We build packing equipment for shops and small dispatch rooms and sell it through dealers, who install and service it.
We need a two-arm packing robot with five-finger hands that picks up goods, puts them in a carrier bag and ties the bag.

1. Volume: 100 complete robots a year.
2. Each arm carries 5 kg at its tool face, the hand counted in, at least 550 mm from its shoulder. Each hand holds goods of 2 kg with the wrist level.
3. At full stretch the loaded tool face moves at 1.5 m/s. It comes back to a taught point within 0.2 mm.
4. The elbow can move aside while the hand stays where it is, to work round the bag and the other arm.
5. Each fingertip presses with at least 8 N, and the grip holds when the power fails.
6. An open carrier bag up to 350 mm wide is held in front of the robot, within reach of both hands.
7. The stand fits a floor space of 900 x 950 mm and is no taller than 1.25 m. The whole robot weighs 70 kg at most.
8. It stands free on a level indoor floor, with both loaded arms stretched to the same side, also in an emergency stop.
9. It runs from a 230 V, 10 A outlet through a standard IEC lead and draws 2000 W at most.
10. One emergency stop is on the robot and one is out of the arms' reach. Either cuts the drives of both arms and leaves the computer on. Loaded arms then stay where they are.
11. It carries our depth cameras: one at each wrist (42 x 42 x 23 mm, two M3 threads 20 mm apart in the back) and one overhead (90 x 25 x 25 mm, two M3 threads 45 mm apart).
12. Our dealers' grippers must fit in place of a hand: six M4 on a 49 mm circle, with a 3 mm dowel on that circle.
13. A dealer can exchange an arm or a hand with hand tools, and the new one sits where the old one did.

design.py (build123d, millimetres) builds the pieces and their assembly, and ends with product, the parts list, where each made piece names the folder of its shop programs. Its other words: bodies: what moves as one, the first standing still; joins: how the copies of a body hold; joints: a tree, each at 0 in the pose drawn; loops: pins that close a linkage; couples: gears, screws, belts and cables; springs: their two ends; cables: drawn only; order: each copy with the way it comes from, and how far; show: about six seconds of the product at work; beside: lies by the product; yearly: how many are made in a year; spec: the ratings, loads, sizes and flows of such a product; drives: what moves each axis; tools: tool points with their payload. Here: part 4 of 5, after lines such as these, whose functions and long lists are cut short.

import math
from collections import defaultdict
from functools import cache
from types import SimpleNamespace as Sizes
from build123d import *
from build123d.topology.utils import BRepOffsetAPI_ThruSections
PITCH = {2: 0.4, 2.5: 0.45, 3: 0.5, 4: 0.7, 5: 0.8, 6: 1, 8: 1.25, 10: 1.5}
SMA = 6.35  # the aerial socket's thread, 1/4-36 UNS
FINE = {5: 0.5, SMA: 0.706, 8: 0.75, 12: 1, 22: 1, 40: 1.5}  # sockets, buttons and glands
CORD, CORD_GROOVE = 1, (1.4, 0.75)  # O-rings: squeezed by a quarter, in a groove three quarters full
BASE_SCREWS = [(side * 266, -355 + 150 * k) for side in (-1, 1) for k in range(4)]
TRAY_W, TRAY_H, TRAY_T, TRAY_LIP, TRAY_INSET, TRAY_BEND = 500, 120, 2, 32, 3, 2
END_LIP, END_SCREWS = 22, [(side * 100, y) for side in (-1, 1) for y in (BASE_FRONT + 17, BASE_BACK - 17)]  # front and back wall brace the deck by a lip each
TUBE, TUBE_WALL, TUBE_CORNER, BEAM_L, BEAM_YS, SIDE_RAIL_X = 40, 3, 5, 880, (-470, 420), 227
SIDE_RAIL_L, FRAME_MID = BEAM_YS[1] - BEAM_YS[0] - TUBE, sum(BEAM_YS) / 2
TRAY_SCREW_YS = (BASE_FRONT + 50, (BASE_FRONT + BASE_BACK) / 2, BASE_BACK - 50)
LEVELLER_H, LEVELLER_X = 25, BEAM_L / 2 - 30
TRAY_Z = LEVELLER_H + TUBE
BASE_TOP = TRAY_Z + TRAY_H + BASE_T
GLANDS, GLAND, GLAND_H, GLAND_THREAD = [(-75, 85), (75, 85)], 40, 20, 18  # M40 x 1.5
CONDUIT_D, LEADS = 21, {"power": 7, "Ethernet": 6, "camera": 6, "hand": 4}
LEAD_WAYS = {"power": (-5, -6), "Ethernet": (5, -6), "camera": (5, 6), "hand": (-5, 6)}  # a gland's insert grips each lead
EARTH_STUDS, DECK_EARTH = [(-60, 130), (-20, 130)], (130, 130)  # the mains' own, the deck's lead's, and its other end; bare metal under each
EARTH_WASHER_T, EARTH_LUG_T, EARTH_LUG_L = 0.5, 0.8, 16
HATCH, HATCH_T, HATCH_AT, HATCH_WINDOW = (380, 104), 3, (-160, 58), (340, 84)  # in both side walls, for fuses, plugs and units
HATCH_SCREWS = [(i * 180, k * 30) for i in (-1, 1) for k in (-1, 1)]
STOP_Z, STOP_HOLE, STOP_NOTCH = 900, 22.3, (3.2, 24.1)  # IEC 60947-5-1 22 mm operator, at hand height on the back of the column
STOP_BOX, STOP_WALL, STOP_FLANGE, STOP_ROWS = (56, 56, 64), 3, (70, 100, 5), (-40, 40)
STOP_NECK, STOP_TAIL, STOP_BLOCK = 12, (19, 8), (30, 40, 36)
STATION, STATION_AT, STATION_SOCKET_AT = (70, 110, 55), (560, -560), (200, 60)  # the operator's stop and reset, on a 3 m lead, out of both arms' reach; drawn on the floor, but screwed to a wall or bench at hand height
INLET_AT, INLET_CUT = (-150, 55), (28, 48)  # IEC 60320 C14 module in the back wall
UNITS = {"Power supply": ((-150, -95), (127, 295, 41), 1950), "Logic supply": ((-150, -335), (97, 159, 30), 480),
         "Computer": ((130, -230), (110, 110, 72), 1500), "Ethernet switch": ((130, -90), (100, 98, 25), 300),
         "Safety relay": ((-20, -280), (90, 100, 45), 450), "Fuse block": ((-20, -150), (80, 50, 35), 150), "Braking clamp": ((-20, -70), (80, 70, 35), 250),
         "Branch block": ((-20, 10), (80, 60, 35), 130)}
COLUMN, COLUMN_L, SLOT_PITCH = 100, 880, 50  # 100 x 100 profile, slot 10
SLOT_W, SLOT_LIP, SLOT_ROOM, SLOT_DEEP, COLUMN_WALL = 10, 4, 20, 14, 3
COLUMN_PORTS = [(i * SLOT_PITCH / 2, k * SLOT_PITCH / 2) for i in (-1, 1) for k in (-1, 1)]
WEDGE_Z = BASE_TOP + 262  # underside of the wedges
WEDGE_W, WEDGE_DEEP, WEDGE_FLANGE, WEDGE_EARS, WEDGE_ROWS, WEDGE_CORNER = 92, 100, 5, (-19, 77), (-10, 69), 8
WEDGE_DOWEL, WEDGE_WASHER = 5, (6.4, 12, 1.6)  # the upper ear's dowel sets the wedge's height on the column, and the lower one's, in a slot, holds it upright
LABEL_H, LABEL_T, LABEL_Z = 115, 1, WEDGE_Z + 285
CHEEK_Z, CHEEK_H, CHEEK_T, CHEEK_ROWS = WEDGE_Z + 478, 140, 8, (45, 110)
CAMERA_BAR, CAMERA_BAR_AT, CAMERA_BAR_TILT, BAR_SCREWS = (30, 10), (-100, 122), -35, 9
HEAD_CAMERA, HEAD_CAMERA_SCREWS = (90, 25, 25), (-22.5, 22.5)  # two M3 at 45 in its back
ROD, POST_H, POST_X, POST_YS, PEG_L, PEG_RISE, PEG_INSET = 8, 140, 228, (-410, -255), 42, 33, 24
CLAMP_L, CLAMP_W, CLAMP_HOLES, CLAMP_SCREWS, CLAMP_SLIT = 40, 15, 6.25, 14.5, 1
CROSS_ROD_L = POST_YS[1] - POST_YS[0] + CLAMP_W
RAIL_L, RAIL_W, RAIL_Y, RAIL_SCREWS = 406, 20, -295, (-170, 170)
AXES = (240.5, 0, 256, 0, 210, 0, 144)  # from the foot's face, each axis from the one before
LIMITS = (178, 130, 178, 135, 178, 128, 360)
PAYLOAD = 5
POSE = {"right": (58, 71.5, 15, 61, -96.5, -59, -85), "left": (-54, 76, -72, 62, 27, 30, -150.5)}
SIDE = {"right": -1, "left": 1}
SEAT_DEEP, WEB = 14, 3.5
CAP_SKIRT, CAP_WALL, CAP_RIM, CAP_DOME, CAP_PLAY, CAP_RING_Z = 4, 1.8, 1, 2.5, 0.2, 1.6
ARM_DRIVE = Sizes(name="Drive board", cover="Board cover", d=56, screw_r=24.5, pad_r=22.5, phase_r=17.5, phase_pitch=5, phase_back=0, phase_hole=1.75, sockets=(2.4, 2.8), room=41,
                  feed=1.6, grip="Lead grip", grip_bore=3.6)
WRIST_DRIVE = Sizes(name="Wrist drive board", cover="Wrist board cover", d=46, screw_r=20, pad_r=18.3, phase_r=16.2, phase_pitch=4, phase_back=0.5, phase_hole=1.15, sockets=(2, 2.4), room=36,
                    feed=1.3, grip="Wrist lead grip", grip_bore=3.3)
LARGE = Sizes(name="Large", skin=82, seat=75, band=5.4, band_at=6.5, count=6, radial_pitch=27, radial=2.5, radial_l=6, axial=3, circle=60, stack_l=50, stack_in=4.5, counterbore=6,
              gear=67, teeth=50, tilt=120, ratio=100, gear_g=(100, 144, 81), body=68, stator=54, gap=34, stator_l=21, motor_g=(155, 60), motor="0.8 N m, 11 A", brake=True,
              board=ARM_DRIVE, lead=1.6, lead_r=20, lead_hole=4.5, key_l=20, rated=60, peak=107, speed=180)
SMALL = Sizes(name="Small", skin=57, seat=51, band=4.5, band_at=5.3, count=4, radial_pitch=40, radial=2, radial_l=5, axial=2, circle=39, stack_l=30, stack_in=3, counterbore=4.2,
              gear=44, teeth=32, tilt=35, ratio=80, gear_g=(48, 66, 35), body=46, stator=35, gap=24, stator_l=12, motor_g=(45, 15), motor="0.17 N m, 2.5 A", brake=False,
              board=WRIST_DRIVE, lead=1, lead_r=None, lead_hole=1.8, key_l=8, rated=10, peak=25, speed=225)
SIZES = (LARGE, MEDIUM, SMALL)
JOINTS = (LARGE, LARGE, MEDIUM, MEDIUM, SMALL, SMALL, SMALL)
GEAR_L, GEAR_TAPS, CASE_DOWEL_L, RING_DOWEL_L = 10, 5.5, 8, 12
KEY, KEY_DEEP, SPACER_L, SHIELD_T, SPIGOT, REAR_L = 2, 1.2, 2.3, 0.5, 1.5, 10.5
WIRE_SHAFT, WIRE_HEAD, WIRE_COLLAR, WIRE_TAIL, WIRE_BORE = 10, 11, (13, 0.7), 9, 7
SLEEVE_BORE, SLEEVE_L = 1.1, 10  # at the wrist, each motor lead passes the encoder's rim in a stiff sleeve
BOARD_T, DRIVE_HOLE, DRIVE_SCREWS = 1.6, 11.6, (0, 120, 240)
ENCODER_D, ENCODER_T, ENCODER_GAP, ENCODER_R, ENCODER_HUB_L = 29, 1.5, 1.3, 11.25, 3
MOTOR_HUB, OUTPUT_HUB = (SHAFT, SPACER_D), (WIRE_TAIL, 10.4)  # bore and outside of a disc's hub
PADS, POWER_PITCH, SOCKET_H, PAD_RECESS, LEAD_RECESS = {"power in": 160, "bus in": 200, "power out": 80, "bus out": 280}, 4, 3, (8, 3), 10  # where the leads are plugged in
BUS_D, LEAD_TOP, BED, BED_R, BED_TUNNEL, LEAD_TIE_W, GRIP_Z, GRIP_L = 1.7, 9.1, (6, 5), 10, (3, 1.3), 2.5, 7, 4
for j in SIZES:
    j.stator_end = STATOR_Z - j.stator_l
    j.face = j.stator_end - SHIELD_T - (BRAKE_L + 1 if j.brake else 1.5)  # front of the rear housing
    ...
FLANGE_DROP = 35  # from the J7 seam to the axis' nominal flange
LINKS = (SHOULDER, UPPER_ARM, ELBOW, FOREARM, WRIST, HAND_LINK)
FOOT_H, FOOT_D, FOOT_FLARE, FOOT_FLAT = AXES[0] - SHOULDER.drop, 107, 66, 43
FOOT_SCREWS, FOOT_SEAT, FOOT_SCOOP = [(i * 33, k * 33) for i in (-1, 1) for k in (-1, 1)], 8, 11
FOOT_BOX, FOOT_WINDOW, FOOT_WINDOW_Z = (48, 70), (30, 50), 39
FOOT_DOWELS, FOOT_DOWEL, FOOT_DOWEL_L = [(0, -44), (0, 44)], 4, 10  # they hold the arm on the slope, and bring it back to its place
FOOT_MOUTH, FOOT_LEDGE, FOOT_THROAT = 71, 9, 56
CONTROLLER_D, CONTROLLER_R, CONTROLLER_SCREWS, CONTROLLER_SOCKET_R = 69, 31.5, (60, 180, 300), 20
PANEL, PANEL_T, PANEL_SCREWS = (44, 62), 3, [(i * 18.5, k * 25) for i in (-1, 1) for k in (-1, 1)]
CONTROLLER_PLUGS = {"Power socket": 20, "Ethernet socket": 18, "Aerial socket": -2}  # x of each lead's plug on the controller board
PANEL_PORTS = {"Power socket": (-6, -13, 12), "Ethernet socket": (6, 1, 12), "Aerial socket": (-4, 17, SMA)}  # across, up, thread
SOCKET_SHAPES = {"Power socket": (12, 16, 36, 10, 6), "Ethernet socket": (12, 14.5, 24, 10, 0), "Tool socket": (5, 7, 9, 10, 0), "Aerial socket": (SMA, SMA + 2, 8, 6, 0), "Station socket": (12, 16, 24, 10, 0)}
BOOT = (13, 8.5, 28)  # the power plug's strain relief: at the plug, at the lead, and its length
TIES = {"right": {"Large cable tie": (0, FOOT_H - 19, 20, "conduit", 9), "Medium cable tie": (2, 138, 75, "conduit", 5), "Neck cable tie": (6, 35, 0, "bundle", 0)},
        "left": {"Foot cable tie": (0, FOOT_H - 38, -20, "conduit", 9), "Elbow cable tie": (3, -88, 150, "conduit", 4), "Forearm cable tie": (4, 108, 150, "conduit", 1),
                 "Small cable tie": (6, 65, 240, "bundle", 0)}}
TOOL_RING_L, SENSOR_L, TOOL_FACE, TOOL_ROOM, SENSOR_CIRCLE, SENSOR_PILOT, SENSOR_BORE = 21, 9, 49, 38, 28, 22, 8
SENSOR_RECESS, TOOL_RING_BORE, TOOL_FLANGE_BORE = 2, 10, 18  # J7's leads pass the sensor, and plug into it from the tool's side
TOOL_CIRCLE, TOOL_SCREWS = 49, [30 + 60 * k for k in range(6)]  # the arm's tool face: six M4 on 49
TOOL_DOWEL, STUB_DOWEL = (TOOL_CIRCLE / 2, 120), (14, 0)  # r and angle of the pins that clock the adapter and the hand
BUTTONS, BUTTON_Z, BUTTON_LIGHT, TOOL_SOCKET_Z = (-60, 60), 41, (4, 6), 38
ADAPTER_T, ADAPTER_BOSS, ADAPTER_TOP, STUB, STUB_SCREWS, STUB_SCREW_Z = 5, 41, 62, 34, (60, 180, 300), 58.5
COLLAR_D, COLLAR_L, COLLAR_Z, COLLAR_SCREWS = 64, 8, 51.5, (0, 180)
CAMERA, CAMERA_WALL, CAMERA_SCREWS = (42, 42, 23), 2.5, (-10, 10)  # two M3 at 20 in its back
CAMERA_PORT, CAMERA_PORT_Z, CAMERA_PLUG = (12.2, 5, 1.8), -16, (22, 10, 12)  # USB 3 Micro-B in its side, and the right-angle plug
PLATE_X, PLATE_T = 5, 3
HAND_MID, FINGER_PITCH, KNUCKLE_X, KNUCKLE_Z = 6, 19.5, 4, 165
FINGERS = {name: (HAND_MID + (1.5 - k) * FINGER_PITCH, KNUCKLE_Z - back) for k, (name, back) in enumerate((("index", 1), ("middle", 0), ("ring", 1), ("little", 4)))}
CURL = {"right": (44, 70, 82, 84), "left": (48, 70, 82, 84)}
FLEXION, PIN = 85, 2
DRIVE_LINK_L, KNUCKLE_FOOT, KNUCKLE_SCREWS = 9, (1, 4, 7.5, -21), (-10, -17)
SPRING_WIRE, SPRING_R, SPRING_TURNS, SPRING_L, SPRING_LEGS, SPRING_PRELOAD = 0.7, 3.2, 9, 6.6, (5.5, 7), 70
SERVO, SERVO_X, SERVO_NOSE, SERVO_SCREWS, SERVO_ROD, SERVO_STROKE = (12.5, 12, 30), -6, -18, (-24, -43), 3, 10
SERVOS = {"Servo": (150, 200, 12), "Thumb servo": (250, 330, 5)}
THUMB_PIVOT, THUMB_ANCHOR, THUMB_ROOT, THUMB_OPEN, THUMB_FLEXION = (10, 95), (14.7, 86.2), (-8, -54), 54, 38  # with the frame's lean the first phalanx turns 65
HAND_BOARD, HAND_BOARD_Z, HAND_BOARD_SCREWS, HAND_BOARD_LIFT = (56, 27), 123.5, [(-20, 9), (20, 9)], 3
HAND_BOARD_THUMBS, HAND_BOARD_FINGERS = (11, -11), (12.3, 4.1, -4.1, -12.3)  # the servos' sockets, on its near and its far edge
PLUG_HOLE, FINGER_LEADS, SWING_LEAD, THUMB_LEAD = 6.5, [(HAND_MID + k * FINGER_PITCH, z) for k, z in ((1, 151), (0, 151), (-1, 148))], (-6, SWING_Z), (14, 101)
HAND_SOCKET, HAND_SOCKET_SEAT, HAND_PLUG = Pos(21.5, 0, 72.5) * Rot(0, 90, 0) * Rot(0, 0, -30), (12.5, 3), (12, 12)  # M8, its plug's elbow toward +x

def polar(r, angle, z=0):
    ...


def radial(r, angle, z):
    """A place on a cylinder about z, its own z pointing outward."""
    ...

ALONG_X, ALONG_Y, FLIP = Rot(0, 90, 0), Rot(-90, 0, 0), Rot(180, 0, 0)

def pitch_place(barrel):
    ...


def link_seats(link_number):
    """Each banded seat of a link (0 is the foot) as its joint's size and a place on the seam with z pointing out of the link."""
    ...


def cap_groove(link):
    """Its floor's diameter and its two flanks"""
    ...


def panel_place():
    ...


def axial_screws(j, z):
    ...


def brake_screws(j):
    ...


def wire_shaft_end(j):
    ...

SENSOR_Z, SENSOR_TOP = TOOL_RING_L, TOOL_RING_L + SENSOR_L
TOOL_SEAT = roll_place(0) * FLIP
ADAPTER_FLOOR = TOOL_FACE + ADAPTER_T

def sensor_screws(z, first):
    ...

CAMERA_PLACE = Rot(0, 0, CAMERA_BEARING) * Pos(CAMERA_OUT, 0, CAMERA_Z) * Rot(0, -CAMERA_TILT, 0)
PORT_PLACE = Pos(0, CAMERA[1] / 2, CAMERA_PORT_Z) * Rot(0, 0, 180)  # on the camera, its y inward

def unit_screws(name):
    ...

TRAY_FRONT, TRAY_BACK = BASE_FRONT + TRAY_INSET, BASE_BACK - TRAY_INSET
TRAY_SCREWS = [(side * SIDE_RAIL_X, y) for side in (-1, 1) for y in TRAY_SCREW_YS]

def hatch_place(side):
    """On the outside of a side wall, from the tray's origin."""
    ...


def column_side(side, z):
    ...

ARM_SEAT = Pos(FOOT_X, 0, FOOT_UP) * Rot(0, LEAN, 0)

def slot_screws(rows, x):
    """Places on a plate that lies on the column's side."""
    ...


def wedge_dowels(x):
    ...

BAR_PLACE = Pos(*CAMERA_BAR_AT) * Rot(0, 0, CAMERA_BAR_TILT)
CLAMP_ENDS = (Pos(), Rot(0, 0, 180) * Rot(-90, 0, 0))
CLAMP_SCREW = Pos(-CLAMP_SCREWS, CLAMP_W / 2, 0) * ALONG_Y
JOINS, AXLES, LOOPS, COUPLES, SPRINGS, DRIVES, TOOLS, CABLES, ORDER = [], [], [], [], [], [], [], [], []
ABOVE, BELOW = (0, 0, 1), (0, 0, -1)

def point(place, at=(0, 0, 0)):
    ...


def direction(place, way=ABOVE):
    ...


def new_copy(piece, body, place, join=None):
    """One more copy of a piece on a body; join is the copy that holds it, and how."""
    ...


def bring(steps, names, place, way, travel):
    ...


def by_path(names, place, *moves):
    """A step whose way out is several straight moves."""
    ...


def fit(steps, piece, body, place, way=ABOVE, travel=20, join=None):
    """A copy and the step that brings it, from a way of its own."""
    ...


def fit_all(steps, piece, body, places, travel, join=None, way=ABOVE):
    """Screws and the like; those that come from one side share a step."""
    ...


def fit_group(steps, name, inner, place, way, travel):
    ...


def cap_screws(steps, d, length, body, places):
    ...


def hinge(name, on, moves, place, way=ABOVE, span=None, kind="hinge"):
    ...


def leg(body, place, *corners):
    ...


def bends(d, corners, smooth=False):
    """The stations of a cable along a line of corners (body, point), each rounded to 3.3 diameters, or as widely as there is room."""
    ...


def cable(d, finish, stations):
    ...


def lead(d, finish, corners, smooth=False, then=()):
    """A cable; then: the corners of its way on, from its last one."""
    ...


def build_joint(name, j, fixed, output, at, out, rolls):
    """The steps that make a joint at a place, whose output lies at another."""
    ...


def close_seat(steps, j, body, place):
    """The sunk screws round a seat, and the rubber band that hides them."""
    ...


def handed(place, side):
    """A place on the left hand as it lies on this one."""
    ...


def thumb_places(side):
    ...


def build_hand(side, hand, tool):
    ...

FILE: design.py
def build_tool_end(steps, side, body, tool):
    ring_steps = []
    fit(ring_steps, "Tool ring", body, tool)
    fit(ring_steps, "Force sensor", body, tool, ABOVE, 5)
    cap_screws(ring_steps, 3, 8, body, [tool * place * FLIP for place in sensor_screws(SENSOR_Z - WEB, 0)])
    fit_group(steps, f"{side} tool ring", ring_steps, tool, ABOVE, 18)
    close_seat(steps, SMALL, body, tool * TOOL_SEAT)
    flange = fit(steps, "Tool flange", body, tool, ABOVE, 5)
    cap_screws(steps, 3, 8, body, [tool * place for place in sensor_screws(SENSOR_TOP + WEB, 45)])
    for colour, angle in zip(("Blue", "Green"), BUTTONS):
        fit(steps, f"{colour} button", body, tool * radial(SMALL.skin / 2, angle, BUTTON_Z), ABOVE, 12)
    fit(steps, "Tool socket", body, tool * radial(SMALL.skin / 2, 0, TOOL_SOCKET_Z), ABOVE, 12)
    fit(steps, "Pin 3x8", body, tool * Pos(polar(*TOOL_DOWEL, TOOL_FACE - 4)), ABOVE, 6, (flange, "press"))
    adapter = fit(steps, "Wrist adapter", body, tool, ABOVE, 6)
    fit(steps, f"Pin {PIN}x6", body, tool * Pos(polar(*STUB_DOWEL, ADAPTER_FLOOR - 3)), ABOVE, 12, (adapter, "press"))
    cap_screws(steps, 4, 10, body, [tool * Pos(polar(TOOL_CIRCLE / 2, angle, ADAPTER_FLOOR)) for angle in TOOL_SCREWS])

    eye, camera = [], camera_place(side)
    fit(eye, f"{side.title()} camera bracket", body, tool)
    case, _ = bring(eye, [new_copy("Wrist camera", body, camera), new_copy("Wrist camera window", body, camera)], camera, ABOVE, 25)
    cap_screws(eye, 3, 6, body, [camera * Pos(0, y, -CAMERA[2] - CAMERA_WALL) * FLIP for y in CAMERA_SCREWS])
    fit(eye, "Camera plug", body, camera * PORT_PLACE, (0, -1, 0), 10, (case, "press"))
    fit_group(steps, f"{side} camera", eye, tool, ABOVE, 18)
    cap_screws(steps, 3, 8, body, [tool * radial(COLLAR_D / 2, angle, COLLAR_Z) for angle in COLLAR_SCREWS])
    fit_group(steps, f"{side} hand", build_hand(side, body, tool), tool, ABOVE, 10)
    cap_screws(steps, 3, 8, body, [tool * radial(ADAPTER_BOSS / 2, angle, STUB_SCREW_Z) for angle in STUB_SCREWS])
    TOOLS.append({"on": flange, "at": point(tool, (0, 0, TOOL_FACE)), "payload_kg": PAYLOAD})


# ---------------------------------------------------------------- arm
def arm_frames(side):
    frames = [column_side(side, WEDGE_Z) * ARM_SEAT]
    for k, (length, angle) in enumerate(zip(AXES, POSE[side])):
        frames.append(frames[-1] * Pos(0, 0, length) * (Rot(0, angle, 0) if k % 2 else Rot(0, 0, angle)))
    return frames


def arm_bodies(side):
    return ["frame", *(f"{side} {link.name.lower()}" for link in LINKS), f"{side} hand"]


def joint_places(side, k):
    """Where joint k + 1 lies on the link before it, and where its output lies."""
    before, after = arm_frames(side)[k:k + 2]
    at = before * link_seats(k)[-1][1]
    return at, after * pitch_place(LINKS[k - 1]) if k % 2 else at * Rot(0, 0, POSE[side][k])


def tool_place(side):
    return arm_frames(side)[-1] * Pos(0, 0, -FLANGE_DROP)


def camera_place(side):
    """The right camera is turned over, so that its port lies as the mirror of the left one's."""
    return tool_place(side) * handed(CAMERA_PLACE, side) * Rot(0, 0, 180 * (side == "right"))


def build_foot(steps, place):
    """The controller goes in last, with the panel's leads and J1's plugged into it under the sole."""
    foot, panel = fit(steps, "Foot", "frame", place), place * panel_place()
    fit(steps, "Connector panel", "frame", panel, ABOVE, 10)
    cap_screws(steps, 2, 8, "frame", [panel * Pos(x, y, PANEL_T) for x, y in PANEL_SCREWS])
    for port, (x, y, _) in PANEL_PORTS.items():
        seat = panel * Pos(x, y, PANEL_T)
        boot = [new_copy("Plug boot", "frame", seat * Pos(0, 0, SOCKET_SHAPES[port][2]))] if port == "Power socket" else []
        bring(steps, [new_copy(port, "frame", seat), *boot], seat, ABOVE, 14)
    fit(steps, "Controller board", "frame", place * Pos(0, 0, FOOT_LEDGE - BOARD_T), BELOW, 12)
    cap_screws(steps, 2.5, 6, "frame", [place * Pos(polar(CONTROLLER_R, angle, FOOT_LEDGE - BOARD_T)) * FLIP for angle in CONTROLLER_SCREWS])
    return foot


def fit_cap(steps, link, seat, body, place):
    lid = []
    cap = fit(lid, f"{link.name} cap", body, place)
    cord = new_copy(f"{link.name} O-ring", body, place * Pos(0, 0, CAP_RING_Z), (cap, "press"))
    lid.append({"put": [cord], "in_place": "opened"})  # stretched over the skirt
    JOINS.append([cord, seat, "press"])
    fit_group(steps, f"{cap} with its ring", lid, place, ABOVE, 8)


def build_arm(side):
    steps, frames, bodies = [], arm_frames(side), arm_bodies(side)
    links = [build_foot(steps, frames[0])]
    for k, j in enumerate(JOINTS):
        name, fixed, output, (at, out) = f"{side} J{k + 1}", bodies[k], bodies[k + 1], joint_places(side, k)
        way = BELOW if k % 2 else ABOVE
        hinge(name, fixed, output, at, way, [end * LIMITS[k] - POSE[side][k] for end in (-1, 1)])  # the arm's own range; DRESSED is the rig's
        hinge(f"{name} rotor", fixed, f"{name} rotor", at, way)
        fit_group(steps, name, build_joint(name, j, fixed, output, at, out, k % 2 == 0), at, ABOVE, 12 - j.rear)
        close_seat(steps, j, fixed, at)
        if k and k % 2 == 0:  # the cap goes on once the leads under it are plugged into this joint
            fit_cap(steps, LINKS[k - 1], links[-1], fixed, joint_places(side, k - 1)[1] * Pos(0, 0, LINKS[k - 1].thick - CAP_SKIRT))
        if k == len(LINKS):
            break
        link = LINKS[k]
        links.append(new_copy(link.name, output, frames[k + 1]))
        bring(steps, links[-1:], out, ABOVE, 20)
        if k % 2:
            cap_screws(steps, j.axial, 12, output, [out * place for place in axial_screws(j, SEAT_DEEP + WEB)])
        else:
            close_seat(steps, j, output, frames[k + 1] * link_seats(k + 1)[0][1])
    build_tool_end(steps, side, bodies[-1], tool_place(side))
    for piece, (k, *_) in TIES[side].items():
        steps.append({"put": [new_copy(piece, bodies[k], frames[k], (links[k], "tie"))], "in_place": "tied"})
    return steps


# ---------------------------------------------------------------- stand
TRAY_PLACE, DECK = Pos(0, 0, TRAY_Z), Pos(0, 0, TRAY_Z + TRAY_H)
STOP_SEAT = Pos(0, COLUMN / 2, STOP_Z) * ALONG_Y * Rot(0, 0, 180)
STOP_PLACE = STOP_SEAT * Pos(0, 0, STOP_BOX[2])
STATION_SOCKET = TRAY_PLACE * Pos(STATION_SOCKET_AT[0], TRAY_FRONT, STATION_SOCKET_AT[1]) * Rot(90, 0, 0)
UPRIGHT = Plane((0, 0, CHEEK_Z), x_dir=(0, 1, 0), z_dir=(1, 0, 0)).location
EARTH_LUGS = [TRAY_PLACE * Pos(*at, TRAY_T + EARTH_WASHER_T) * Rot(0, 0, angle) for at, angle in zip(EARTH_STUDS, (180, 0))]
DECK_LUG = DECK * Pos(*DECK_EARTH, -EARTH_WASHER_T) * Rot(0, 0, 180) * FLIP
NUTS = {4: (7, 3.2), 6: (10, 5.2), 8: (10, 2), 10: (16, 8.4), 12: (15, 3), 22: (27, 5), GLAND: (46, 6)}  # across flats, height; ISO 4032, and the sockets', the stop button's and the glands' own


def unit_place(name):
    return TRAY_PLACE * Pos(*UNITS[name][0], TRAY_T)


def on_column(steps, piece, side, place, z, rows, thick, washers=False):
    """A bracket on the column's side, with its slot nuts and screws; gives its copy."""
    face = column_side(side, z)
    for nut in slot_screws(rows, 0):
        fit(steps, "Slot nut", "frame", face * nut, (-1, 0, 0), BASE_TOP + COLUMN_L - z + 30)
    bracket = fit(steps, piece, "frame", place, tuple(direction(place.inverse() * face, (1, 0, 0))), 20)
    if washers:
        fit_all(steps, "Washer M6", "frame", [face * screw for screw in slot_screws(rows, thick)], 4)
    cap_screws(steps, 6, 16, "frame", [face * screw for screw in slot_screws(rows, thick + WEDGE_WASHER[2] * washers)])
    return bracket


def fit_clamp(steps, place, way, travel):
    """A cross clamp; gives its copy and the places of the screws that draw its two eyes shut."""
    return fit(steps, "Cross clamp", "frame", place, way, travel), [place * end * CLAMP_SCREW for end in CLAMP_ENDS]


def build_bag_holder(steps, side):
    """Two posts, a cross rod, and two pegs that the bag's handles hang on."""
    turned_round, middle, rack, screws = Rot(0, 0, 0 if side < 0 else 180), sum(POST_YS) / 2, [], []
    bar = Pos(side * (POST_X - 2 * CLAMP_HOLES), middle, BASE_TOP + POST_H - CLAMP_W / 2) * turned_round
    rod = fit(rack, "Cross rod", "frame", bar * ALONG_Y * Pos(0, 0, -CROSS_ROD_L / 2))
    posts = [fit(steps, "Post", "frame", Pos(side * POST_X, y, BASE_TOP), ABOVE, 10) for y in POST_YS]
    for way in (-1, 1):
        place = bar * Pos(0, way * (POST_YS[1] - middle - PEG_INSET), 0) * Rot(0, 90 - PEG_RISE, 0) * Rot(0, 0, 180) * Pos(-CLAMP_HOLES, 0, 0)
        clamp, more = fit_clamp(rack, place, (0, -way, 0), 45)
        fit(rack, "Peg", "frame", place * Pos(-CLAMP_HOLES, 0, -CLAMP_W / 2), ABOVE, 18, (clamp, "clamp"))
        JOINS.append([rod, clamp, "clamp"])
        cap_screws(rack, 4, 14, "frame", more)
    for way, post in zip((-1, 1), posts[::-side]):
        clamp, more = fit_clamp(rack, bar * Pos(-CLAMP_HOLES, way * (POST_YS[1] - middle), 0), (0, way, 0), 18)
        JOINS.extend([[rod, clamp, "clamp"], [post, clamp, "clamp"]])
        screws += more
    cap_screws(steps, 4, 20, "frame", [DECK * Pos(side * POST_X, y) * FLIP for y in POST_YS])
    fit_group(steps, f"bag holder {side:+}", rack, Pos(), ABOVE, 20)
    for screw in screws:
        cap_screws(steps, 4, 14, "frame", [screw])


def build_stop(steps, column):
    """The stop button in its box, on the back of the column; its lead goes through the column's wall."""
    face, box, thick = column_side("back", STOP_Z), [], STOP_FLANGE[2]
    fit(steps, "Short lead bush", "frame", STOP_SEAT, ABOVE, 5, (column, "press"))
    for nut in slot_screws(STOP_ROWS, 0):
        fit(steps, "Slot nut", "frame", face * nut, (-1, 0, 0), BASE_TOP + COLUMN_L - STOP_Z + 60)
    fit(box, "Stop box", "frame", STOP_SEAT)
    stop = fit(box, "Stop button", "frame", STOP_PLACE, ABOVE, 24)
    fit(box, "Stop button nut", "frame", STOP_PLACE * Pos(0, 0, -STOP_WALL) * FLIP, ABOVE, STOP_BOX[2])
    fit(box, "Stop contact block", "frame", STOP_PLACE * Pos(0, 0, -STOP_NECK), BELOW, STOP_BOX[2], (stop, "press"))
    fit_group(steps, "column stop", box, STOP_SEAT, ABOVE, 20)
    fit_all(steps, "Washer M6", "frame", [face * screw for screw in slot_screws(STOP_ROWS, thick)], 4)
    cap_screws(steps, 6, 16, "frame", [face * screw for screw in slot_screws(STOP_ROWS, thick + WEDGE_WASHER[2])])


def build_floor_frame(steps):
    """MIG welded, then coated; rivet nuts take the levellers and the tray."""
    welded, level = [], LEVELLER_H + TUBE / 2
    beams, rails = [Pos(0, y, level) * FLIP for y in BEAM_YS], [Pos(side * SIDE_RAIL_X, FRAME_MID, level) * Rot(0, 0, 90) for side in (-1, 1)]
    front = fit(welded, "Cross beam", "frame", beams[0])
    sides = bring(welded, [new_copy("Side rail", "frame", rail, (front, "weld")) for rail in rails], Pos(), (0, 1, 0), 20)
    back = fit(welded, "Cross beam", "frame", beams[1], (0, -1, 0), 20)
    JOINS.extend([side, back, "weld"] for side in sides)
    fit_group(steps, "floor frame", welded, Pos(), ABOVE, 20)
    for rail, tube in zip(rails, sides):
        fit_all(steps, "Rivet nut M8", "frame", [rail * Pos(y - FRAME_MID, 0, TUBE / 2) for y in TRAY_SCREW_YS], 18, (tube, "crimp"))
    for beam, tube in zip(beams, (front, back)):
        fit_all(steps, "Tube plug", "frame", [beam * Rot(0, 90 * way, 0) * Pos(0, 0, BEAM_L / 2) for way in (-1, 1)], 14, (tube, "press"))
        fit_all(steps, "Rivet nut M10", "frame", [beam * Pos(way * LEVELLER_X, 0, TUBE / 2) for way in (-1, 1)], 21, (tube, "crimp"))
    for x, y in [(way * LEVELLER_X, y) for y in BEAM_YS for way in (-1, 1)]:
        foot = []
        fit(foot, "Leveller", "frame", Pos(x, y))
        fit(foot, "Nut M10", "frame", Pos(x, y, LEVELLER_H - NUTS[10][1]), ABOVE, 30)
        fit_group(steps, f"leveller {x} {y}", foot, Pos(), BELOW, 20)


def build_stand(steps):
    build_floor_frame(steps)
    tray, hatches = fit(steps, "Tray", "frame", TRAY_PLACE), [TRAY_PLACE * hatch_place(side) for side in (-1, 1)]
    fit_all(steps, "Clinch nut", "frame", [hatch * Pos(*at, -TRAY_T) * FLIP for hatch in hatches for at in HATCH_SCREWS], 5, (tray, "press"))
    for x, y in END_SCREWS:
        nut = new_copy("Clinch nut M6", "frame", DECK * Pos(x, y, -TRAY_T) * FLIP, (tray, "press"))
        steps.append(by_path([nut], Pos(), (0, 0, -5), (0, -math.copysign(END_LIP, y), 0), (0, 0, 20)))
    cap_screws(steps, 8, 16, "frame", [TRAY_PLACE * Pos(*at, TRAY_T) for at in TRAY_SCREWS])
    for name in UNITS:
        fit(steps, name, "frame", unit_place(name), ABOVE, TRAY_H)
        cap_screws(steps, 4, 6, "frame", [unit_place(name) * Pos(x, y, -TRAY_T) * FLIP for x, y in unit_screws(name)])
    cap_screws(steps, 4, 8, "frame", [TRAY_PLACE * Pos(at) * FLIP for at in EARTH_STUDS])
    for piece, z in (("Lock washer", -EARTH_WASHER_T), ("Earth lug", 0), ("Nut M4", EARTH_LUG_T)):
        fit_all(steps, piece, "frame", [lug * Pos(0, 0, z) for lug in EARTH_LUGS], 14)
    fit(steps, "Mains inlet", "frame", TRAY_PLACE * Pos(INLET_AT[0], TRAY_BACK, INLET_AT[1]) * ALONG_Y, ABOVE, 32, (tray, "snap"))
    fit(steps, "Station socket", "frame", STATION_SOCKET, ABOVE, 12)
    steps.append(by_path([new_copy("Station socket nut", "frame", STATION_SOCKET * Pos(0, 0, -TRAY_T) * FLIP)], Pos(), (0, END_LIP + 5, 0), (0, 0, TRAY_H)))
    bring(steps, [new_copy("Stop station", "frame", Pos(STATION_AT)), new_copy("Station button", "frame", Pos(STATION_AT) * Pos(0, -STATION[1] / 4, STATION[2]))], Pos(), ABOVE, 20)

    deck, top = [], Pos(0, 0, BASE_TOP)
    plate = fit(deck, "Top plate", "frame", DECK)
    fit(deck, "Grommet", "frame", top, ABOVE, 16, (plate, "snap"))
    column = fit(deck, "Column", "frame", top)
    cap_screws(deck, 8, 30, "frame", [DECK * Pos(x, y) * FLIP for x, y in COLUMN_PORTS])
    fit(deck, "Bag rail", "frame", top * Pos(0, RAIL_Y))
    cap_screws(deck, 6, 20, "frame", [DECK * Pos(x, RAIL_Y) * FLIP for x in RAIL_SCREWS])
    for side in (-1, 1):
        build_bag_holder(deck, side)
    fit_all(deck, "Cable gland", "frame", [top * Pos(at) for at in GLANDS], GLAND_THREAD + 4)
    fit_all(deck, "Cable gland nut", "frame", [DECK * Pos(at) * FLIP for at in GLANDS], 12)
    for piece, z in (("Lock washer", -EARTH_WASHER_T), ("Earth lug", 0), ("Cap screw M4x6", EARTH_LUG_T)):
        fit(deck, piece, "frame", DECK_LUG * Pos(0, 0, z), ABOVE, 10)
    fit_group(steps, "deck", deck, Pos(), ABOVE, 60)
    fit_all(steps, "Sunk screw M6x20", "frame", [top * Pos(at) for at in BASE_SCREWS], 22)
    fit_all(steps, "Sunk screw M6x16", "frame", [top * Pos(at) for at in END_SCREWS], 18)
    fit_all(steps, "Nut M6", "frame", [DECK * Pos(x, y, -TRAY_T) * FLIP for x, y in BASE_SCREWS], 12)
    fit_all(steps, "Hatch", "frame", hatches, 10)
    cap_screws(steps, 4, 8, "frame", [hatch * Pos(*at, HATCH_T) for hatch in hatches for at in HATCH_SCREWS])

    fit(steps, "Label plate", "frame", Pos(0, -COLUMN / 2, LABEL_Z + LABEL_H / 2) * Rot(90, 0, 0), ABOVE, 5, (column, "glue"))
    build_stop(steps, column)
    for side in SIDE:
        face = column_side(side, WEDGE_Z)
        fit_all(steps, f"Pin {WEDGE_DOWEL}x8", "frame", [face * pin for pin in wedge_dowels(-COLUMN_WALL)], 6, (column, "press"))
        wedge = on_column(steps, "Wedge", side, face, WEDGE_Z, WEDGE_ROWS, WEDGE_FLANGE, washers=True)
        fit_all(steps, f"Pin {FOOT_DOWEL}x{FOOT_DOWEL_L}", "frame", [face * ARM_SEAT * Pos(*at, -FOOT_DOWEL_L / 2) for at in FOOT_DOWELS], 8, (wedge, "press"))
    for side, x in (("left", COLUMN / 2), ("right", -COLUMN / 2 - CHEEK_T)):
        on_column(steps, "Cheek", side, UPRIGHT * Pos(0, 0, x), CHEEK_Z, CHEEK_ROWS, CHEEK_T)
    fit(steps, "End cap", "frame", top * Pos(0, 0, COLUMN_L), ABOVE, 14, (column, "press"))
    bar, eye = UPRIGHT * BAR_PLACE, []
    fit(eye, "Camera bar", "frame", bar)
    fit(eye, "Head camera", "frame", bar * Pos(0, -CAMERA_BAR[1] / 2, 0) * Rot(90, 0, 0) * Rot(0, 0, 90), ABOVE, 8)
    cap_screws(eye, 3, 14, "frame", [bar * Pos(0, CAMERA_BAR[1] / 2, z) * ALONG_Y for z in HEAD_CAMERA_SCREWS])
    fit_group(steps, "head camera", eye, Pos(), (0, -1, 0), 50)
    cap_screws(steps, 4, 16, "frame", [bar * end * Pos(way * BAR_SCREWS, 0, COLUMN / 2 + CHEEK_T) for end in (Pos(), FLIP) for way in (-1, 1)])


build_stand(ORDER)
for arm in SIDE:
    seat = arm_frames(arm)[0]
    fit_group(ORDER, f"{arm} arm", build_arm(arm), seat, ABOVE, 10)
    for x, y in FOOT_SCREWS:
        ORDER.append(by_path([new_copy("Cap screw M5x16", "frame", seat * Pos(x, y, FOOT_SEAT))], seat, (0, 0, 20), (0, 2 * y, 0)))


# ---------------------------------------------------------------- wiring
# Thin-walled PTFE cores of fine strands: the feed is two of 1 mm2 up to J5, and two of 0.5 mm2 beyond; the bus is four of 0.08 mm2, for CAN and the two stop channels.
# From board to board runs one set of three leads, plugged at both ends: the bus with a JST SH plug, 5 x 2.8, and the feed with crimped pins, minus the thicker. Each passes every bore and slit.
# The pins go into machined power sockets: 1.5 and 1.9 thick for the arm's 15 A (30 A for a second), 1.1 and 1.5 for the wrist's 7.5 A (13 A). Only the foot's set has larger plugs, at the controller.
# In a wire shaft they lie in an open helix, which winds tighter or opens with the joint while its radius times its turns stays the same: so no lead is stretched, even at J7's whole turn each way.
LAY_TURNS, LAY_R, LAY = 2, 1.3, (0, 240, 120)  # with the joint at zero; where the bus, plus and minus lie in the set
# A set's way through each link (0 is the foot) in that link's frame. Its curl of slack lets it be plugged into the next joint before that goes into its seat
SET_WAYS = {0: [(0, -21, 45), (-28, -29, 45), (-34, 14, 45), (-14, 22, 45), (-14, -10, 45), (0, -22, 47)],
            1: [(0, 0, -80), (20, 0, -80), (20, -20, -80), (-20, -20, -80), (-20, 20, -78), (0, 28, -54)],
            2: [(0, -32, 62), (25, -17, 62), (0, 8, 69), (-25, -17, 64), (0, -33, 62)],
            3: [(0, 0, -83), (17, 0, -83), (17, -17, -83), (-17, -17, -83), (-17, 17, -80), (0, 26, -54)],
            4: [(0, -28, 55), (21, -15, 55), (0, 6, 61), (-21, -15, 57), (0, -29, 55)],
            5: [(0, 0, -62), (14, 0, -62), (14, -14, -62), (-14, -14, -62), (-14, 14, -59), (0, 21, -42)],
            6: [(0, -27, 39), (20, -20, 39), (0, 2, 48), (-20, -18, 42), (0, -29, 39)]}
SENSOR_LOOP = [(0, 0, 29), (3, 0, 37), (3, 0, 51), (-10, 0, 51), (-10, 0, 40), (-6.5, 0, 33), (-6.5, 0, SENSOR_TOP - SENSOR_RECESS)]  # J7's set, in the tool flange


def pair(d, corners, apart, finishes=("red plastic", "black plastic")):
    """Two leads side by side."""
    for way, finish in zip((-1, 1), finishes):
        lead(d, finish, [(body, at + Vector(apart) * (0.52 * d * way)) for body, at in corners])


def sockets(r, end, z):
    """Where the bus, plus and minus plug into a board; end is "in" or "out"."""
    feed = PADS[f"power {end}"]
    return [polar(r, PADS[f"bus {end}"], z)] + [polar(r, feed, z) + polar(way * POWER_PITCH / 2, feed + 90) for way in (1, -1)]


def laid_up(line, first, last, radii):
    """The stations of each lead of a set along its middle line; the bus lies toward first at its start, and toward last at its end."""
    sides, lengths = [first], [0]
    for (_, p, a), (_, q, b) in zip(line, line[1:]):
        sides.append(sides[-1] - (a + b) * (sides[-1].dot(b) / (1 + a.dot(b))))
        lengths.append(lengths[-1] + (q - p).length)
    twist = math.degrees(math.atan2(sides[-1].cross(last).dot(line[-1][2]), sides[-1].dot(last)))
    return [[(body, p + side.rotate(Axis((0, 0, 0), way), angle + twist * length / lengths[-1]) * r, way) for (body, p, way), side, length in zip(line, sides, lengths)] for angle, r in zip(LAY, radii)]

def through_joint(side, k, d, socket, angle):
    """One lead from its socket on joint k's board, over its bed and through the cover's eye, and up the wire shaft's helix to the grip."""
    j, at, (fixed, output) = JOINTS[k], joint_places(side, k)[0], arm_bodies(side)[k:k + 2]
    turns, level = LAY_TURNS + POSE[side][k] * (-1) ** k / 360, j.rear - BOARD_T - LEAD_TOP + d / 2
    r, count, low = LAY_R * LAY_TURNS / turns, round(4 * turns), wire_shaft_end(j) + 1
    rise = (GRIP_Z - low) / (count + 1)
    stations = bends(d, leg(fixed, at, socket, (socket.X, socket.Y, level), polar(LAY_R, angle, level), polar(LAY_R, angle, low)))
    for n in range(1, count):
        bearing = angle + 360 * turns * n / count
        way = polar(2 * math.pi * r * turns / count, bearing + 90, rise).normalized()
        stations.append((output if 2 * n > count else fixed, (at * Pos(polar(r, bearing, low + rise * (n + 0.5)))).position, Vector(direction(at, way))))
    return stations + [(output, (at * Pos(polar((j.board.grip_bore - d) / 2, angle + 360 * turns, GRIP_Z))).position, Vector(direction(at)))]


def wire_arm(side):
    """The sets of leads from the controller through every joint to the force sensor, and the leads of the panel and the tool flange"""
    frames, bodies, tool, bus_at = arm_frames(side), arm_bodies(side), tool_place(side), PADS["bus out"]
    for k, body in enumerate(bodies):
        board = JOINTS[max(k - 1, 0)].board
        sizes = (BUS_D, board.feed, board.feed)
        if k:
            j, out = JOINTS[k - 1], joint_places(side, k - 1)[1]
            starts = [through_joint(side, k - 1, d, socket, bus_at + angle) for d, socket, angle in zip(sizes, sockets(board.pad_r, "out", j.rear - BOARD_T - SOCKET_H), LAY)]
            corners, first = leg(body, out, (0, 0, GRIP_Z + GRIP_L)), direction(out, polar(1, bus_at))
        else:
            out, floor = joint_places(side, 0)[0], FOOT_LEDGE - FOOT_H
            corners, first = leg(body, out, (-1 - CONTROLLER_SOCKET_R, 0, floor + 26)), direction(out, (0, -1, 0))
        if k == len(JOINTS):
            corners, last = corners + leg(body, tool, *SENSOR_LOOP), direction(tool, (0, 1, 0))
        else:
            j, at = JOINTS[k], joint_places(side, k)[0]
            back, last = j.rear - BOARD_T, direction(at, (0, -1, -1))
            if k and k % 2 == 0:  # under the cap, and through the slit into the neck
                link = LINKS[k - 1]
                slit = (SEAT_DEEP + link.thick - CAP_SKIRT - 0.7) / 2
                corners += leg(body, out, (0, 0, max(slit, GRIP_Z + GRIP_L + 8.3)), (link.cap / 2 - 4, 0, slit))
            corners += leg(body, frames[k], *SET_WAYS[k])
            level = back - LEAD_TOP + BUS_D / 2
            corners += leg(body, at, *([(-j.body / 2 - 14, 0, level + 13), (-j.body / 2 - 9, 0, level + 8)] if k % 2 else [(-1 - j.board.pad_r, 0, back - SOCKET_H - 0.7 * j.board.pad_r)]))
        leads = laid_up(bends(BUS_D, corners, smooth=True), Vector(first), Vector(last), [(board.grip_bore - d) / 2 for d in sizes])
        for n, (d, colour, stations) in enumerate(zip(sizes, ("blue", "red", "black"), leads)):
            if k < len(JOINTS):
                (_, end, way), socket = stations[-1], sockets(j.board.pad_r, "in", back - SOCKET_H)[n]
                over = [(-j.body / 2 - 1.5, 0.7 * socket.Y, level), (socket.X, socket.Y, level)] if k % 2 else [socket - Vector(0, 0, 3)]
                stations = stations + bends(d, [(body, end)] + [(body, end + way * 3)] * (k % 2 == 0) + leg(body, at, *over, socket))[1:]
            if k:
                stations = starts[n] + stations
            else:
                (_, start, way), socket = stations[0], sockets(CONTROLLER_SOCKET_R, "in", floor)[n]
                stations = bends(d, leg(body, out, socket, socket + Vector(0, 0, 12)) + [(body, start - way * 3), (body, start)])[:-1] + stations
            cable(d, f"{colour} plastic", stations)
    panel, floor = frames[0] * panel_place(), FOOT_LEDGE - FOOT_WINDOW_Z
    for (port, (x, y, _)), d, aside in zip(PANEL_PORTS.items(), (4, 3, 1.2), (-12, 7, 0)):  # a loop in the power and Ethernet leads lets them be plugged in under the sole
        inside, plug, loop = PANEL_T - SOCKET_SHAPES[port][3], CONTROLLER_PLUGS[port] - FOOT_FLAT, 6.6 * d
        way = [(x, y, plug - loop), (x + aside / 2, y + loop, plug - loop), (x + aside, y + loop, plug)] if aside else [(x + 6, y + 6, plug)]
        lead(d, "black plastic", leg("frame", panel, (x, y, inside), *way, (x, floor, plug)))
    for angle, z in [(angle, BUTTON_Z) for angle in BUTTONS] + [(0, TOOL_SOCKET_Z)]:
        pair(0.8, leg(bodies[-1], tool, polar(6.5, angle, SENSOR_TOP - SENSOR_RECESS), polar(6.5, angle, z), polar(SMALL.skin / 2 - 10, angle, z)), direction(tool, polar(1, angle + 90)))


def wire_hand(side):
    """A pair of leads from each servo, and from the wrist's socket, to the hand's board"""
    tool, hand, flip = tool_place(side), f"{side} hand", SIDE[side]
    level, sideways = PLATE_X + PLATE_T + HAND_BOARD_LIFT + BOARD_T + 1.5, direction(tool, (0, 1, 0))
    near, far = (HAND_BOARD_Z + way * HAND_BOARD[1] / 2 for way in (-1, 1))
    run = lambda *corners: leg(hand, tool, *((x, flip * y, z) for x, y, z in corners))
    for (finger, knuckle), (y, z), socket in zip(FINGERS.values(), (FINGER_LEADS[k] for k in (0, 1, 1, 2)), HAND_BOARD_FINGERS):
        way = math.copysign(1, y - finger)
        start, y = finger + 4.6 * way, y - 1.3 * way
        pair(1, run((-4, start, knuckle + SERVO_NOSE), (-4, start, z), (3, y, z), (level, y, z), (level, HAND_MID + socket, far + 5), (level, HAND_MID + socket, far)), sideways, ["black plastic"] * 2)
    y, z = SWING_LEAD
    pair(1, run((PLATE_X, y, z), (level, y, z), (level, HAND_MID + HAND_BOARD_THUMBS[1], near)), sideways)
    y, z = THUMB_LEAD
    back = KNUCKLE_FOOT[0] - SERVO[0]
    thumb = leg(f"{side} thumb frame", tool * handed(thumb_places(side)[1], side), (back + 1.2, 0, SERVO_NOSE - SERVO[2] + 1), (back - 6, 0, THUMB_ROOT[1]))
    pair(1, thumb + run((-17, y + 6, 107), (-5, y, z), (level, y, z), (level, HAND_MID + HAND_BOARD_THUMBS[0], near)), sideways)
    inlet = HAND_SOCKET.position.Z + 4
    pair(1.3, run((level + 1, 0, inlet), (level + 1, 0, inlet + 8), (level, HAND_MID, near - 8), (level, HAND_MID, near)), sideways)


TERMINAL_Z = TRAY_Z + TRAY_T + 12


def unit_side(name, way, along=0, out=0):
    """A terminal on one side of a unit in the base; way is +x, -x, +y or -y."""
    (x, y), (w, d, _), _ = UNITS[name]
    sign = 1 if way[0] == "+" else -1
    return (x + sign * (w / 2 + out), y + along, TERMINAL_Z) if way[1] == "x" else (x + along, y + sign * (d / 2 + out), TERMINAL_Z)


def wire_base():
    def run(d, start, end, *between, finish="black rubber"):
        ends = [[unit_side(*side), unit_side(*side, 4 * d + 4)] if isinstance(tuple(side)[0], str) else [side] for side in (start, end)]
        lead(d, finish, leg("frame", Pos(), *ends[0], *between, *ends[1][::-1]))

    inlet, low = Vector(INLET_AT[0], TRAY_BACK - 28, TRAY_Z + INLET_AT[1]), TERMINAL_Z
    run(6.5, inlet, ("Power supply", "+y", 0), inlet - Vector(0, 40, 0))
    earth = leg("frame", Pos(inlet), (9, 0, -15), (9, -22, -15)) + leg("frame", EARTH_LUGS[0], (EARTH_LUG_L + 22, 0, 2), (EARTH_LUG_L, 0, 2))
    lead(3, "green plastic", earth)
    lead(3, "green plastic", leg("frame", EARTH_LUGS[1], (EARTH_LUG_L, 0, 2), (EARTH_LUG_L + 22, 0, 2)) + leg("frame", DECK_LUG, (EARTH_LUG_L + 22, 0, 2), (EARTH_LUG_L, 0, 2)))
    run(5, inlet + Vector(-9, 0, 0), ("Logic supply", "-x", 0), inlet + Vector(-9, -22, 0), (-228, 80, inlet.Z), (-228, -200, low + 8))
    run(4, ("Logic supply", "+x", 60), ("Fuse block", "-x", -18))
    for ends in ((("Power supply", "+x", UNITS["Fuse block"][0][1] - UNITS["Power supply"][0][1]), ("Fuse block", "-x")), (("Fuse block", "-y"), ("Safety relay", "+y")), (("Braking clamp", "+y"), ("Branch block", "-y"))):
        lead(8, "red plastic", leg("frame", Pos(), *(unit_side(*end) for end in ends)))
    run(4, ("Fuse block", "+x", -12), ("Computer", "-x", 30))
    run(3, ("Fuse block", "+x", 12), ("Ethernet switch", "-x", -25))
    run(8, ("Safety relay", "+x", -5), ("Branch block", "+x", -15), (61, -285, low + 62), (56, -5, low + 62), finish="red plastic")
    run(4, ("Computer", "+x", 30), ("Branch block", "+x", 15), (205, 25, low), finish="blue plastic")
    run(3, ("Safety relay", "+x", -22), ("Computer", "-y", 0), finish="blue plastic")
    lead(5, "grey plastic", leg("frame", Pos(), unit_side("Computer", "+y"), unit_side("Ethernet switch", "-y")))
    stop, station = (STOP_PLACE * Pos(0, 0, -STOP_NECK - STOP_BLOCK[2])).position, (STATION_SOCKET * Pos(0, 0, -SOCKET_SHAPES["Station socket"][3])).position
    run(5, ("Safety relay", "+x", -38), stop, (215, -318, low), (215, 40, low), (215, 40, BASE_TOP - 35), (0, 3, BASE_TOP - 35), (0, 3, STOP_Z))  # up the column, beside the head camera's
    run(5, ("Safety relay", "-y", 20), station, (150, -354, low), station + Vector(0, 40, 0))
    x, y = STATION_AT
    lead(6, "black rubber", leg("frame", STATION_SOCKET, (0, 0, SOCKET_SHAPES["Station socket"][2]), (0, 0, 110)) + leg("frame", Pos(), (300, y, 12), (x - 100, y, 12), (x - STATION[0] / 2, y, 12)))
    bar, over = UPRIGHT * BAR_PLACE, BASE_TOP + COLUMN_L + 22
    down = [(0, -66, over), (0, -3, over), (0, -3, BASE_TOP - 35), (40, -180, BASE_TOP - 35), unit_side("Computer", "-x", -5, 35), unit_side("Computer", "-x", -5)]
    lead(4, "black rubber", leg("frame", bar, (HEAD_CAMERA[1] / 2, -15, 0), (52, -15, 0)) + leg("frame", Pos(), *down))


# The outside leads, as corners (link, x, y, z); link 0 is the foot. The camera's and the hand's join as a bundle, which runs into the conduit's mouth.
# Between two ties, each run keeps its slack in a bow behind the arm
ROUTES = {
    "right": {"conduit": [(5, 52, 7, 34), (5, 62, 27, 21), (4, 47, -58, 186), (4, 51, 3, 109), (3, 63, 52, -24), (2, -38, 72, 195), (2, -59, -20, 92), (2, -70, -106, -11), (1, -81, -127, -24),
                          (0, 46, -64, 146), (0, 46, -42, 93), (0, 72, -85, -36), (0, 86, -88, -152)],
              "camera": [(7, -108, -93, -38), (7, -51, -90, -81), (6, -58, -21, 90)],
              "hand": [(7, 43, 21, 15), (6, 52, -66, 156), (6, 33, -42, 73)],
              "bundle": [(6, 11, -35, 48), (6, 35, -30, 27), (6, 53, -21, 5), (5, 47, -4, 42), (5, 52, 7, 34)]},
    "left": {"conduit": [(4, -54, 25, 163), (4, -57, 17, 139), (4, -45, -23, 87), (4, -1, -62, 57), (3, -2, -52, -60), (3, -70, -12, -128), (2, -40, 136, 41), (2, -27, 179, -43), (1, -98, 144, -57),
                         (0, 25, 86, 137), (0, 5, 50, 64), (0, -12, 80, -60), (0, 2, 84, -170)],
             "camera": [(7, -103, 108, -31), (7, -74, 88, -91), (7, -6, 76, -58), (7, 38, 47, -42)],
             "hand": [(7, 30, -22, -4), (7, 3, -36, -12), (7, -27, -24, -26), (7, -72, 33, -83), (6, 57, -44, 46), (6, 10, -37, 84), (6, -13, -30, 94)],
             "bundle": [(6, -32, -18, 80), (6, -34, -10, 50), (5, -28, 44, 67), (5, -42, 59, 18), (4, -52, 30, 176), (4, -54, 25, 163)]}}
BUNDLE_APART = {"camera": 2, "hand": -3}  # upward from the bundle's middle


def dress_arm(side):
    """The leads that hang outside an arm, and their ends in the base."""
    frames, bodies, tool, flip = arm_frames(side), arm_bodies(side), tool_place(side), SIDE[side]
    route = {name: [corner for k, *at in corners for corner in leg(bodies[k], frames[k], at)] for name, corners in ROUTES[side].items()}
    gland, fixed = Pos(*GLANDS[flip > 0], BASE_TOP), lambda *corners: leg("frame", Pos(), *corners)
    lead(CONDUIT_D, "black plastic", route["conduit"], smooth=True)
    lead_out = (0, -CAMERA_WALL - LEADS["camera"] / 2 - 0.5, -CAMERA_PLUG[2] / 2)
    starts = {"camera": leg(bodies[-1], camera_place(side) * PORT_PLACE * Pos(lead_out), (0, 0, 0), (0, 0, -25)),
              "hand": leg(bodies[-1], tool * handed(HAND_SOCKET, side) * Pos(HAND_PLUG[1], 0, HAND_PLUG[0]), (0, 0, 0), (8, 0, 0))}
    (_, before), (_, mouth) = route["conduit"][-2:]
    along = (route["bundle"][1][1] - route["bundle"][0][1]).normalized()
    upward = along.cross(Vector(ABOVE)).cross(along).normalized()

    def into_base(name, finish, outside, unit, face, at, room):
        end, near, (x, y) = unit_side(unit, face, at), unit_side(unit, face, at, room), LEAD_WAYS[name]
        inside = (gland * Pos(x, y, TERMINAL_Z - BASE_TOP)).position
        high = Vector(0, 0, 42 if unit == "Computer" else 54)
        over = [inside] if unit == "Branch block" else [inside + high, Vector(near) + high]
        entry = leg("frame", gland, (x, y, GLAND_H + 8 * LEADS[name]), (x, y, GLAND_H))
        lead(LEADS[name], finish, outside + entry, smooth=True, then=entry[1:] + fixed(*over, near, end))

    for name, finish, *terminal in (("camera", "#7a4a72 plastic", "Computer", "-x", 15 if flip > 0 else -25, 26), ("hand", "black rubber", "Branch block", "+y", 8 * flip + 10, 51)):
        apart = BUNDLE_APART[name]
        lead(LEADS[name], finish, starts[name] + route[name] + [(body, at + upward * apart) for body, at in route["bundle"]], smooth=True)
        into_base(name, finish, fixed(*(mouth + (mouth - before).normalized() * out + Vector(apart, 0, 0) for out in (0, 25))), *terminal)
    for port, name, boot, swing, *terminal in (("Power socket", "power", BOOT[2], 0, "Branch block", "+y", 20 * flip + 10, 39), ("Ethernet socket", "Ethernet", 0, -12, "Ethernet switch", "+y", 20 * flip, 28)):
        plug, out = frames[0] * panel_place() * Pos(*PANEL_PORTS[port][:2], PANEL_T), SOCKET_SHAPES[port][2]
        into_base(name, "black rubber", leg("frame", plug, (0, 0, out + boot), (0, 0, out + 48)) + fixed((flip * (250 + swing), 12, BASE_TOP + 145), (flip * 180, 55 + swing, BASE_TOP + 85)), *terminal)


wire_base()
for arm in SIDE:
    wire_arm(arm)
    wire_hand(arm)
    dress_arm(arm)


# ================================================================ what each piece is
ALUMINIUM, CAST_ALUMINIUM, STAINLESS = "aluminium 6061-T6", "aluminium A356", "stainless steel 304"
PIECES = {}


def made(names, material, finish, **more):
    for name in names:
        PIECES[name] = {"folder": name.lower().replace(" ", "_"), "material": material, "finish": finish, **more}


def bought(name, what, finish, material, grams=None, **more):
    PIECES[name] = {"bought": what, "finish": finish, "material": material, **({"grams": grams} if grams else {}), **more}


def thread(d, place, deep, male=False, pitch=None):
    """A thread that runs down a place's z."""
    return {"male": male, "d": d, "pitch": pitch or PITCH[d], "from": point(place), "to": point(place, (0, 0, -deep))}


made(["Tray"], "steel DC01", "light grey paint")
made(["Cross beam", "Side rail"], "mild steel S235", "light grey paint")
made(["Top plate", "Wedge", "Cheek", "Camera bar", "Bag rail", "Cross clamp", "Wrist adapter", "Wrist stub", "Palm plate"], ALUMINIUM, "aluminium")
made(["Hatch"], "ABS V0", "light grey plastic")
made(["Stop box"], "PA12", "yellow plastic")
made(["Column"], "aluminium 6063-T6", "aluminium")
made(["Label plate"], "aluminium 5052-H32", "#1428a0 paint")
made(["Post", "Cross rod", "Peg"], "stainless steel 303", "stainless steel")
made(["Foot", *(link.name for link in LINKS)], CAST_ALUMINIUM, "white paint")
made([f"{link.name} cap" for link in LINKS[1::2]], "acetal (POM)", "black plastic")
made(["Connector panel"], "aluminium 5052-H32", "black paint")
made(["Tool ring", "Tool flange"], ALUMINIUM, "#7d848e aluminium")
made(["Rotor spacer"], ALUMINIUM, "aluminium")
made([ARM_DRIVE.cover, WRIST_DRIVE.cover], "PA12", "black plastic")
made([ARM_DRIVE.name, WRIST_DRIVE.name, "Controller board", "Hand board"], "FR4", "green plastic")
made(["Thumb shell", *(f"{side.title()} {name}" for side in SIDE for name in ("back shell", "palm shell", "camera bracket"))], "PA12", "#e6e4dc plastic")
made(["Knuckle", "Drive link", "Finger link", "Finger coupling rod", *(f"Thumb {name}" for name in ("post", "base", "frame", "stay", "phalanx", "outer phalanx", "coupling rod"))], STAINLESS, "chrome")
made(["Finger phalanx", "Finger outer phalanx"], CAST_ALUMINIUM, "chrome")
made(["Finger tip", "Thumb tip"], "rubber NBR", "#8e8f92 plastic")
for j in SIZES:
    made([f"{j.name} {name}" for name in ("motor housing", "rear housing")], ALUMINIUM, "aluminium")
    made([f"{j.name} output flange"], *((ALUMINIUM, "aluminium") if j is SMALL else ("steel C45", "blackened steel")))  # steel where 4 mm of flange carry the shoulder's and the elbow's dowels
    made([f"{j.name} {name}" for name in ("motor shaft", "wire shaft")], "aluminium 7075-T6", "aluminium")
    made([f"{j.name} shield"], "steel DC01", "zinc steel")
    made([f"{j.name} band"], "rubber EPDM", "black rubber")
    reducer = f"integrated strain wave reducer with crossed-roller bearing, {j.gear} x {2 * GEAR_L}, {j.ratio}:1, {j.peak} N m peak, {j.tilt} N m tilting"
    motor = f"frameless brushless motor {j.stator} x {j.stator_l}, 24 V, {j.motor}"
    bought(f"{j.name} gear case", reducer, "steel", "steel", j.gear_g[0], threads=[thread(j.axial, place * FLIP, GEAR_TAPS) for place in axial_screws(j, -GEAR_L)])
    bought(f"{j.name} gear ring", reducer, "steel", "steel", j.gear_g[1], threads=[thread(j.axial, place, GEAR_TAPS) for place in axial_screws(j, GEAR_L)])
    bought(f"{j.name} wave generator", reducer, "blackened steel", "steel", j.gear_g[2])
    bought(f"{j.name} stator", motor, "copper", "steel", j.motor_g[0])
    bought(f"{j.name} rotor", motor, "blackened steel", "steel", j.motor_g[1])
    bought(f"{j.name} key", f"DIN 6885 A key {KEY} x {KEY} x {j.key_l}", "steel", "steel")
    PIECES[f"{j.name} O-ring"] = {"bought": f"ORING {j.teeth + 1}x{CORD}"}
for link in LINKS[1::2]:
    PIECES[f"{link.name} O-ring"] = {"bought": f"ORING {cap_groove(link)[0]}x{CORD}"}
for name in (*TIES["right"], *TIES["left"]):
    bought(name, "two cable ties 3 x 300", "black plastic", "PA6", flexible=True)
for size, sizes in ((6703, "17 x 23 x 4"), (6700, "10 x 15 x 4")):
    for which in ("outer", "inner"):
        bought(f"Bearing {size} {which} ring", f"ball bearing {size}-2RS, {sizes}", "steel", "steel")
BRAKE = "power-off brake 24 V 4 W, 0.7 N m"
bought("Brake body", BRAKE, "blackened steel", "steel", 36, threads=[thread(2, Pos(at) * FLIP, 4) for at in brake_screws(LARGE)])
bought("Brake hub", BRAKE, "steel", "steel", 5)
bought("Brake disc", BRAKE, "steel", "steel", 4)
bought("Shaft seal", "PTFE shaft seal 17 x 22 x 2 with its O-ring", "white plastic", "PTFE")
bought("Lead bush", "silicone sleeve 2.7 x 3.6 x 5", "white plastic", "silicone")
bought("Wide lead bush", "silicone sleeve 3.7 x 4.6 x 5", "white plastic", "silicone")
bought("Short lead bush", "slit silicone sleeve 5.7 x 6.6 x 3", "white plastic", "silicone")
bought("Lead sleeve", f"stiff nylon sleeve {SLEEVE_BORE} x {SMALL.lead_hole} x {SLEEVE_L}", "white plastic", "PA6")
bought("Lead tie", f"cable tie {LEAD_TIE_W} x 100", "white plastic", "PA6", flexible=True)
for board in (ARM_DRIVE, WRIST_DRIVE):
    bought(board.grip, f"slit silicone sleeve {WIRE_BORE + 0.1} x {GRIP_L}, its bore {board.grip_bore - 0.4:.1f} when free", "white plastic", "silicone")
for name, (bore, hub) in (("Motor shim", MOTOR_HUB), ("Output shim", OUTPUT_HUB)):
    bought(name, f"shim ring {bore + 0.1} x {hub}, picked from 0.2 to 1.2 in steps of 0.02", "steel", "steel")
for flexion in sorted({*CURL["right"], *CURL["left"]}):  # one spring, as it sits in each finger
    bought(f"Finger spring {flexion}", f"torsion spring, music wire {SPRING_WIRE}, {2 * SPRING_R} mean, {SPRING_TURNS} turns, wound {SPRING_PRELOAD + flexion} degrees from free", "steel", "spring steel", flexible=True)
for name, (bore, hub) in (("Motor magnet", MOTOR_HUB), ("Output magnet", OUTPUT_HUB)):
    bought(name, f"axial nonius encoder disc {bore} x {ENCODER_D} x {ENCODER_T}, 32 and 31 pole pairs of 1.28 mm poles, on a steel carrier with a hub {hub} x {ENCODER_HUB_L}", "dark grey plastic", "steel", 4)
bought("Force sensor", "hollow six-axis force sensor 200 N, 7 N m, 24 V, with the tool port's bus node and its sockets on the tool's side", "dark grey paint", "aluminium", 70,
       threads=[thread(3, place, 6) for place in [p * FLIP for p in sensor_screws(SENSOR_Z, 0)] + sensor_screws(SENSOR_TOP, 45)])
for colour in ("Blue", "Green"):
    bought(f"{colour} button", f"push button M8 with {colour.lower()} ring light, 24 V", "steel", "stainless steel", 4, threads=[thread(8, Pos(), 10, True, FINE[8])])
bought("Tool socket", "M5 socket, 4 poles, 24 V 1.5 A and RS-485", "steel", "brass", 3, threads=[thread(5, Pos(), 10, True, FINE[5])])
POWER_PLUG = "M12 L-coded socket with its keyed plug, 5 poles, 24 V 16 A"
bought("Plug boot", POWER_PLUG, "black rubber", "TPE", 3)
bought("Power socket", POWER_PLUG, "steel", "brass", 25, threads=[thread(12, Pos(), 10, True, FINE[12])])
bought("Station socket", "M12 socket with its keyed plug, 8 poles", "steel", "brass", 20, threads=[thread(12, Pos(), 10, True, FINE[12])])
bought("Hand socket", "M8 socket with its keyed right-angle plug, 4 poles, 24 V 4 A", "chrome", "brass", 9, threads=[thread(8, Pos(), 7, True, FINE[8])])
for name, d in (("Station socket nut", 12), ("Hand socket nut", 8)):
    bought(name, f"panel nut M{d} x {FINE[d]}", "steel", "brass", threads=[thread(d, FLIP, NUTS[d][1], False, FINE[d])])
bought("Ethernet socket", "M12 D-coded socket with its keyed plug", "black plastic", "PA6", 12, threads=[thread(12, Pos(), 10, True, FINE[12])])
bought("Aerial socket", "SMA panel socket for a 2.4 GHz aerial", "brass", "brass", 3, threads=[thread(SMA, Pos(), 6, True, FINE[SMA])])
WRIST_CAMERA = "stereo depth camera 42 x 42 x 23, USB 5 V 0.4 A"
bought("Wrist camera", WRIST_CAMERA, "aluminium", "aluminium", 58, threads=[thread(3, Pos(0, y, -CAMERA[2]) * FLIP, 5) for y in CAMERA_SCREWS])
bought("Wrist camera window", WRIST_CAMERA, "black plastic", "glass", 2)
bought("Camera plug", "USB 3 Micro-B right-angle plug of the camera's lead", "black plastic", "PVC", 4)
bought("Head camera", "stereo depth camera 90 x 25 x 25, USB 5 V 0.7 A", "aluminium", "aluminium", 72, threads=[thread(3, Pos(x, 0) * FLIP, 5) for x in HEAD_CAMERA_SCREWS])
for kind, (force, _, speed) in SERVOS.items():
    servo = f"linear servo actuator, {SERVO_STROKE} mm, {force} N, {speed} mm/s unloaded, 8 V, 1 A stalled, self-locking"
    bought(f"{kind} case", servo, "black plastic", "aluminium", 18, threads=[thread(2, Pos(KNUCKLE_FOOT[0] - SERVO_X, 0, z - SERVO_NOSE) * ALONG_X, 4) for z in SERVO_SCREWS])
    bought(f"{kind} rod", servo, "steel", "stainless steel", 1.5)
bought("Short headed pin", "hardened grooved pin with head, 2 x 5.5", "steel", "stainless steel")
bought("Long headed pin", "hardened grooved pin with head, 2 x 18", "steel", "stainless steel")
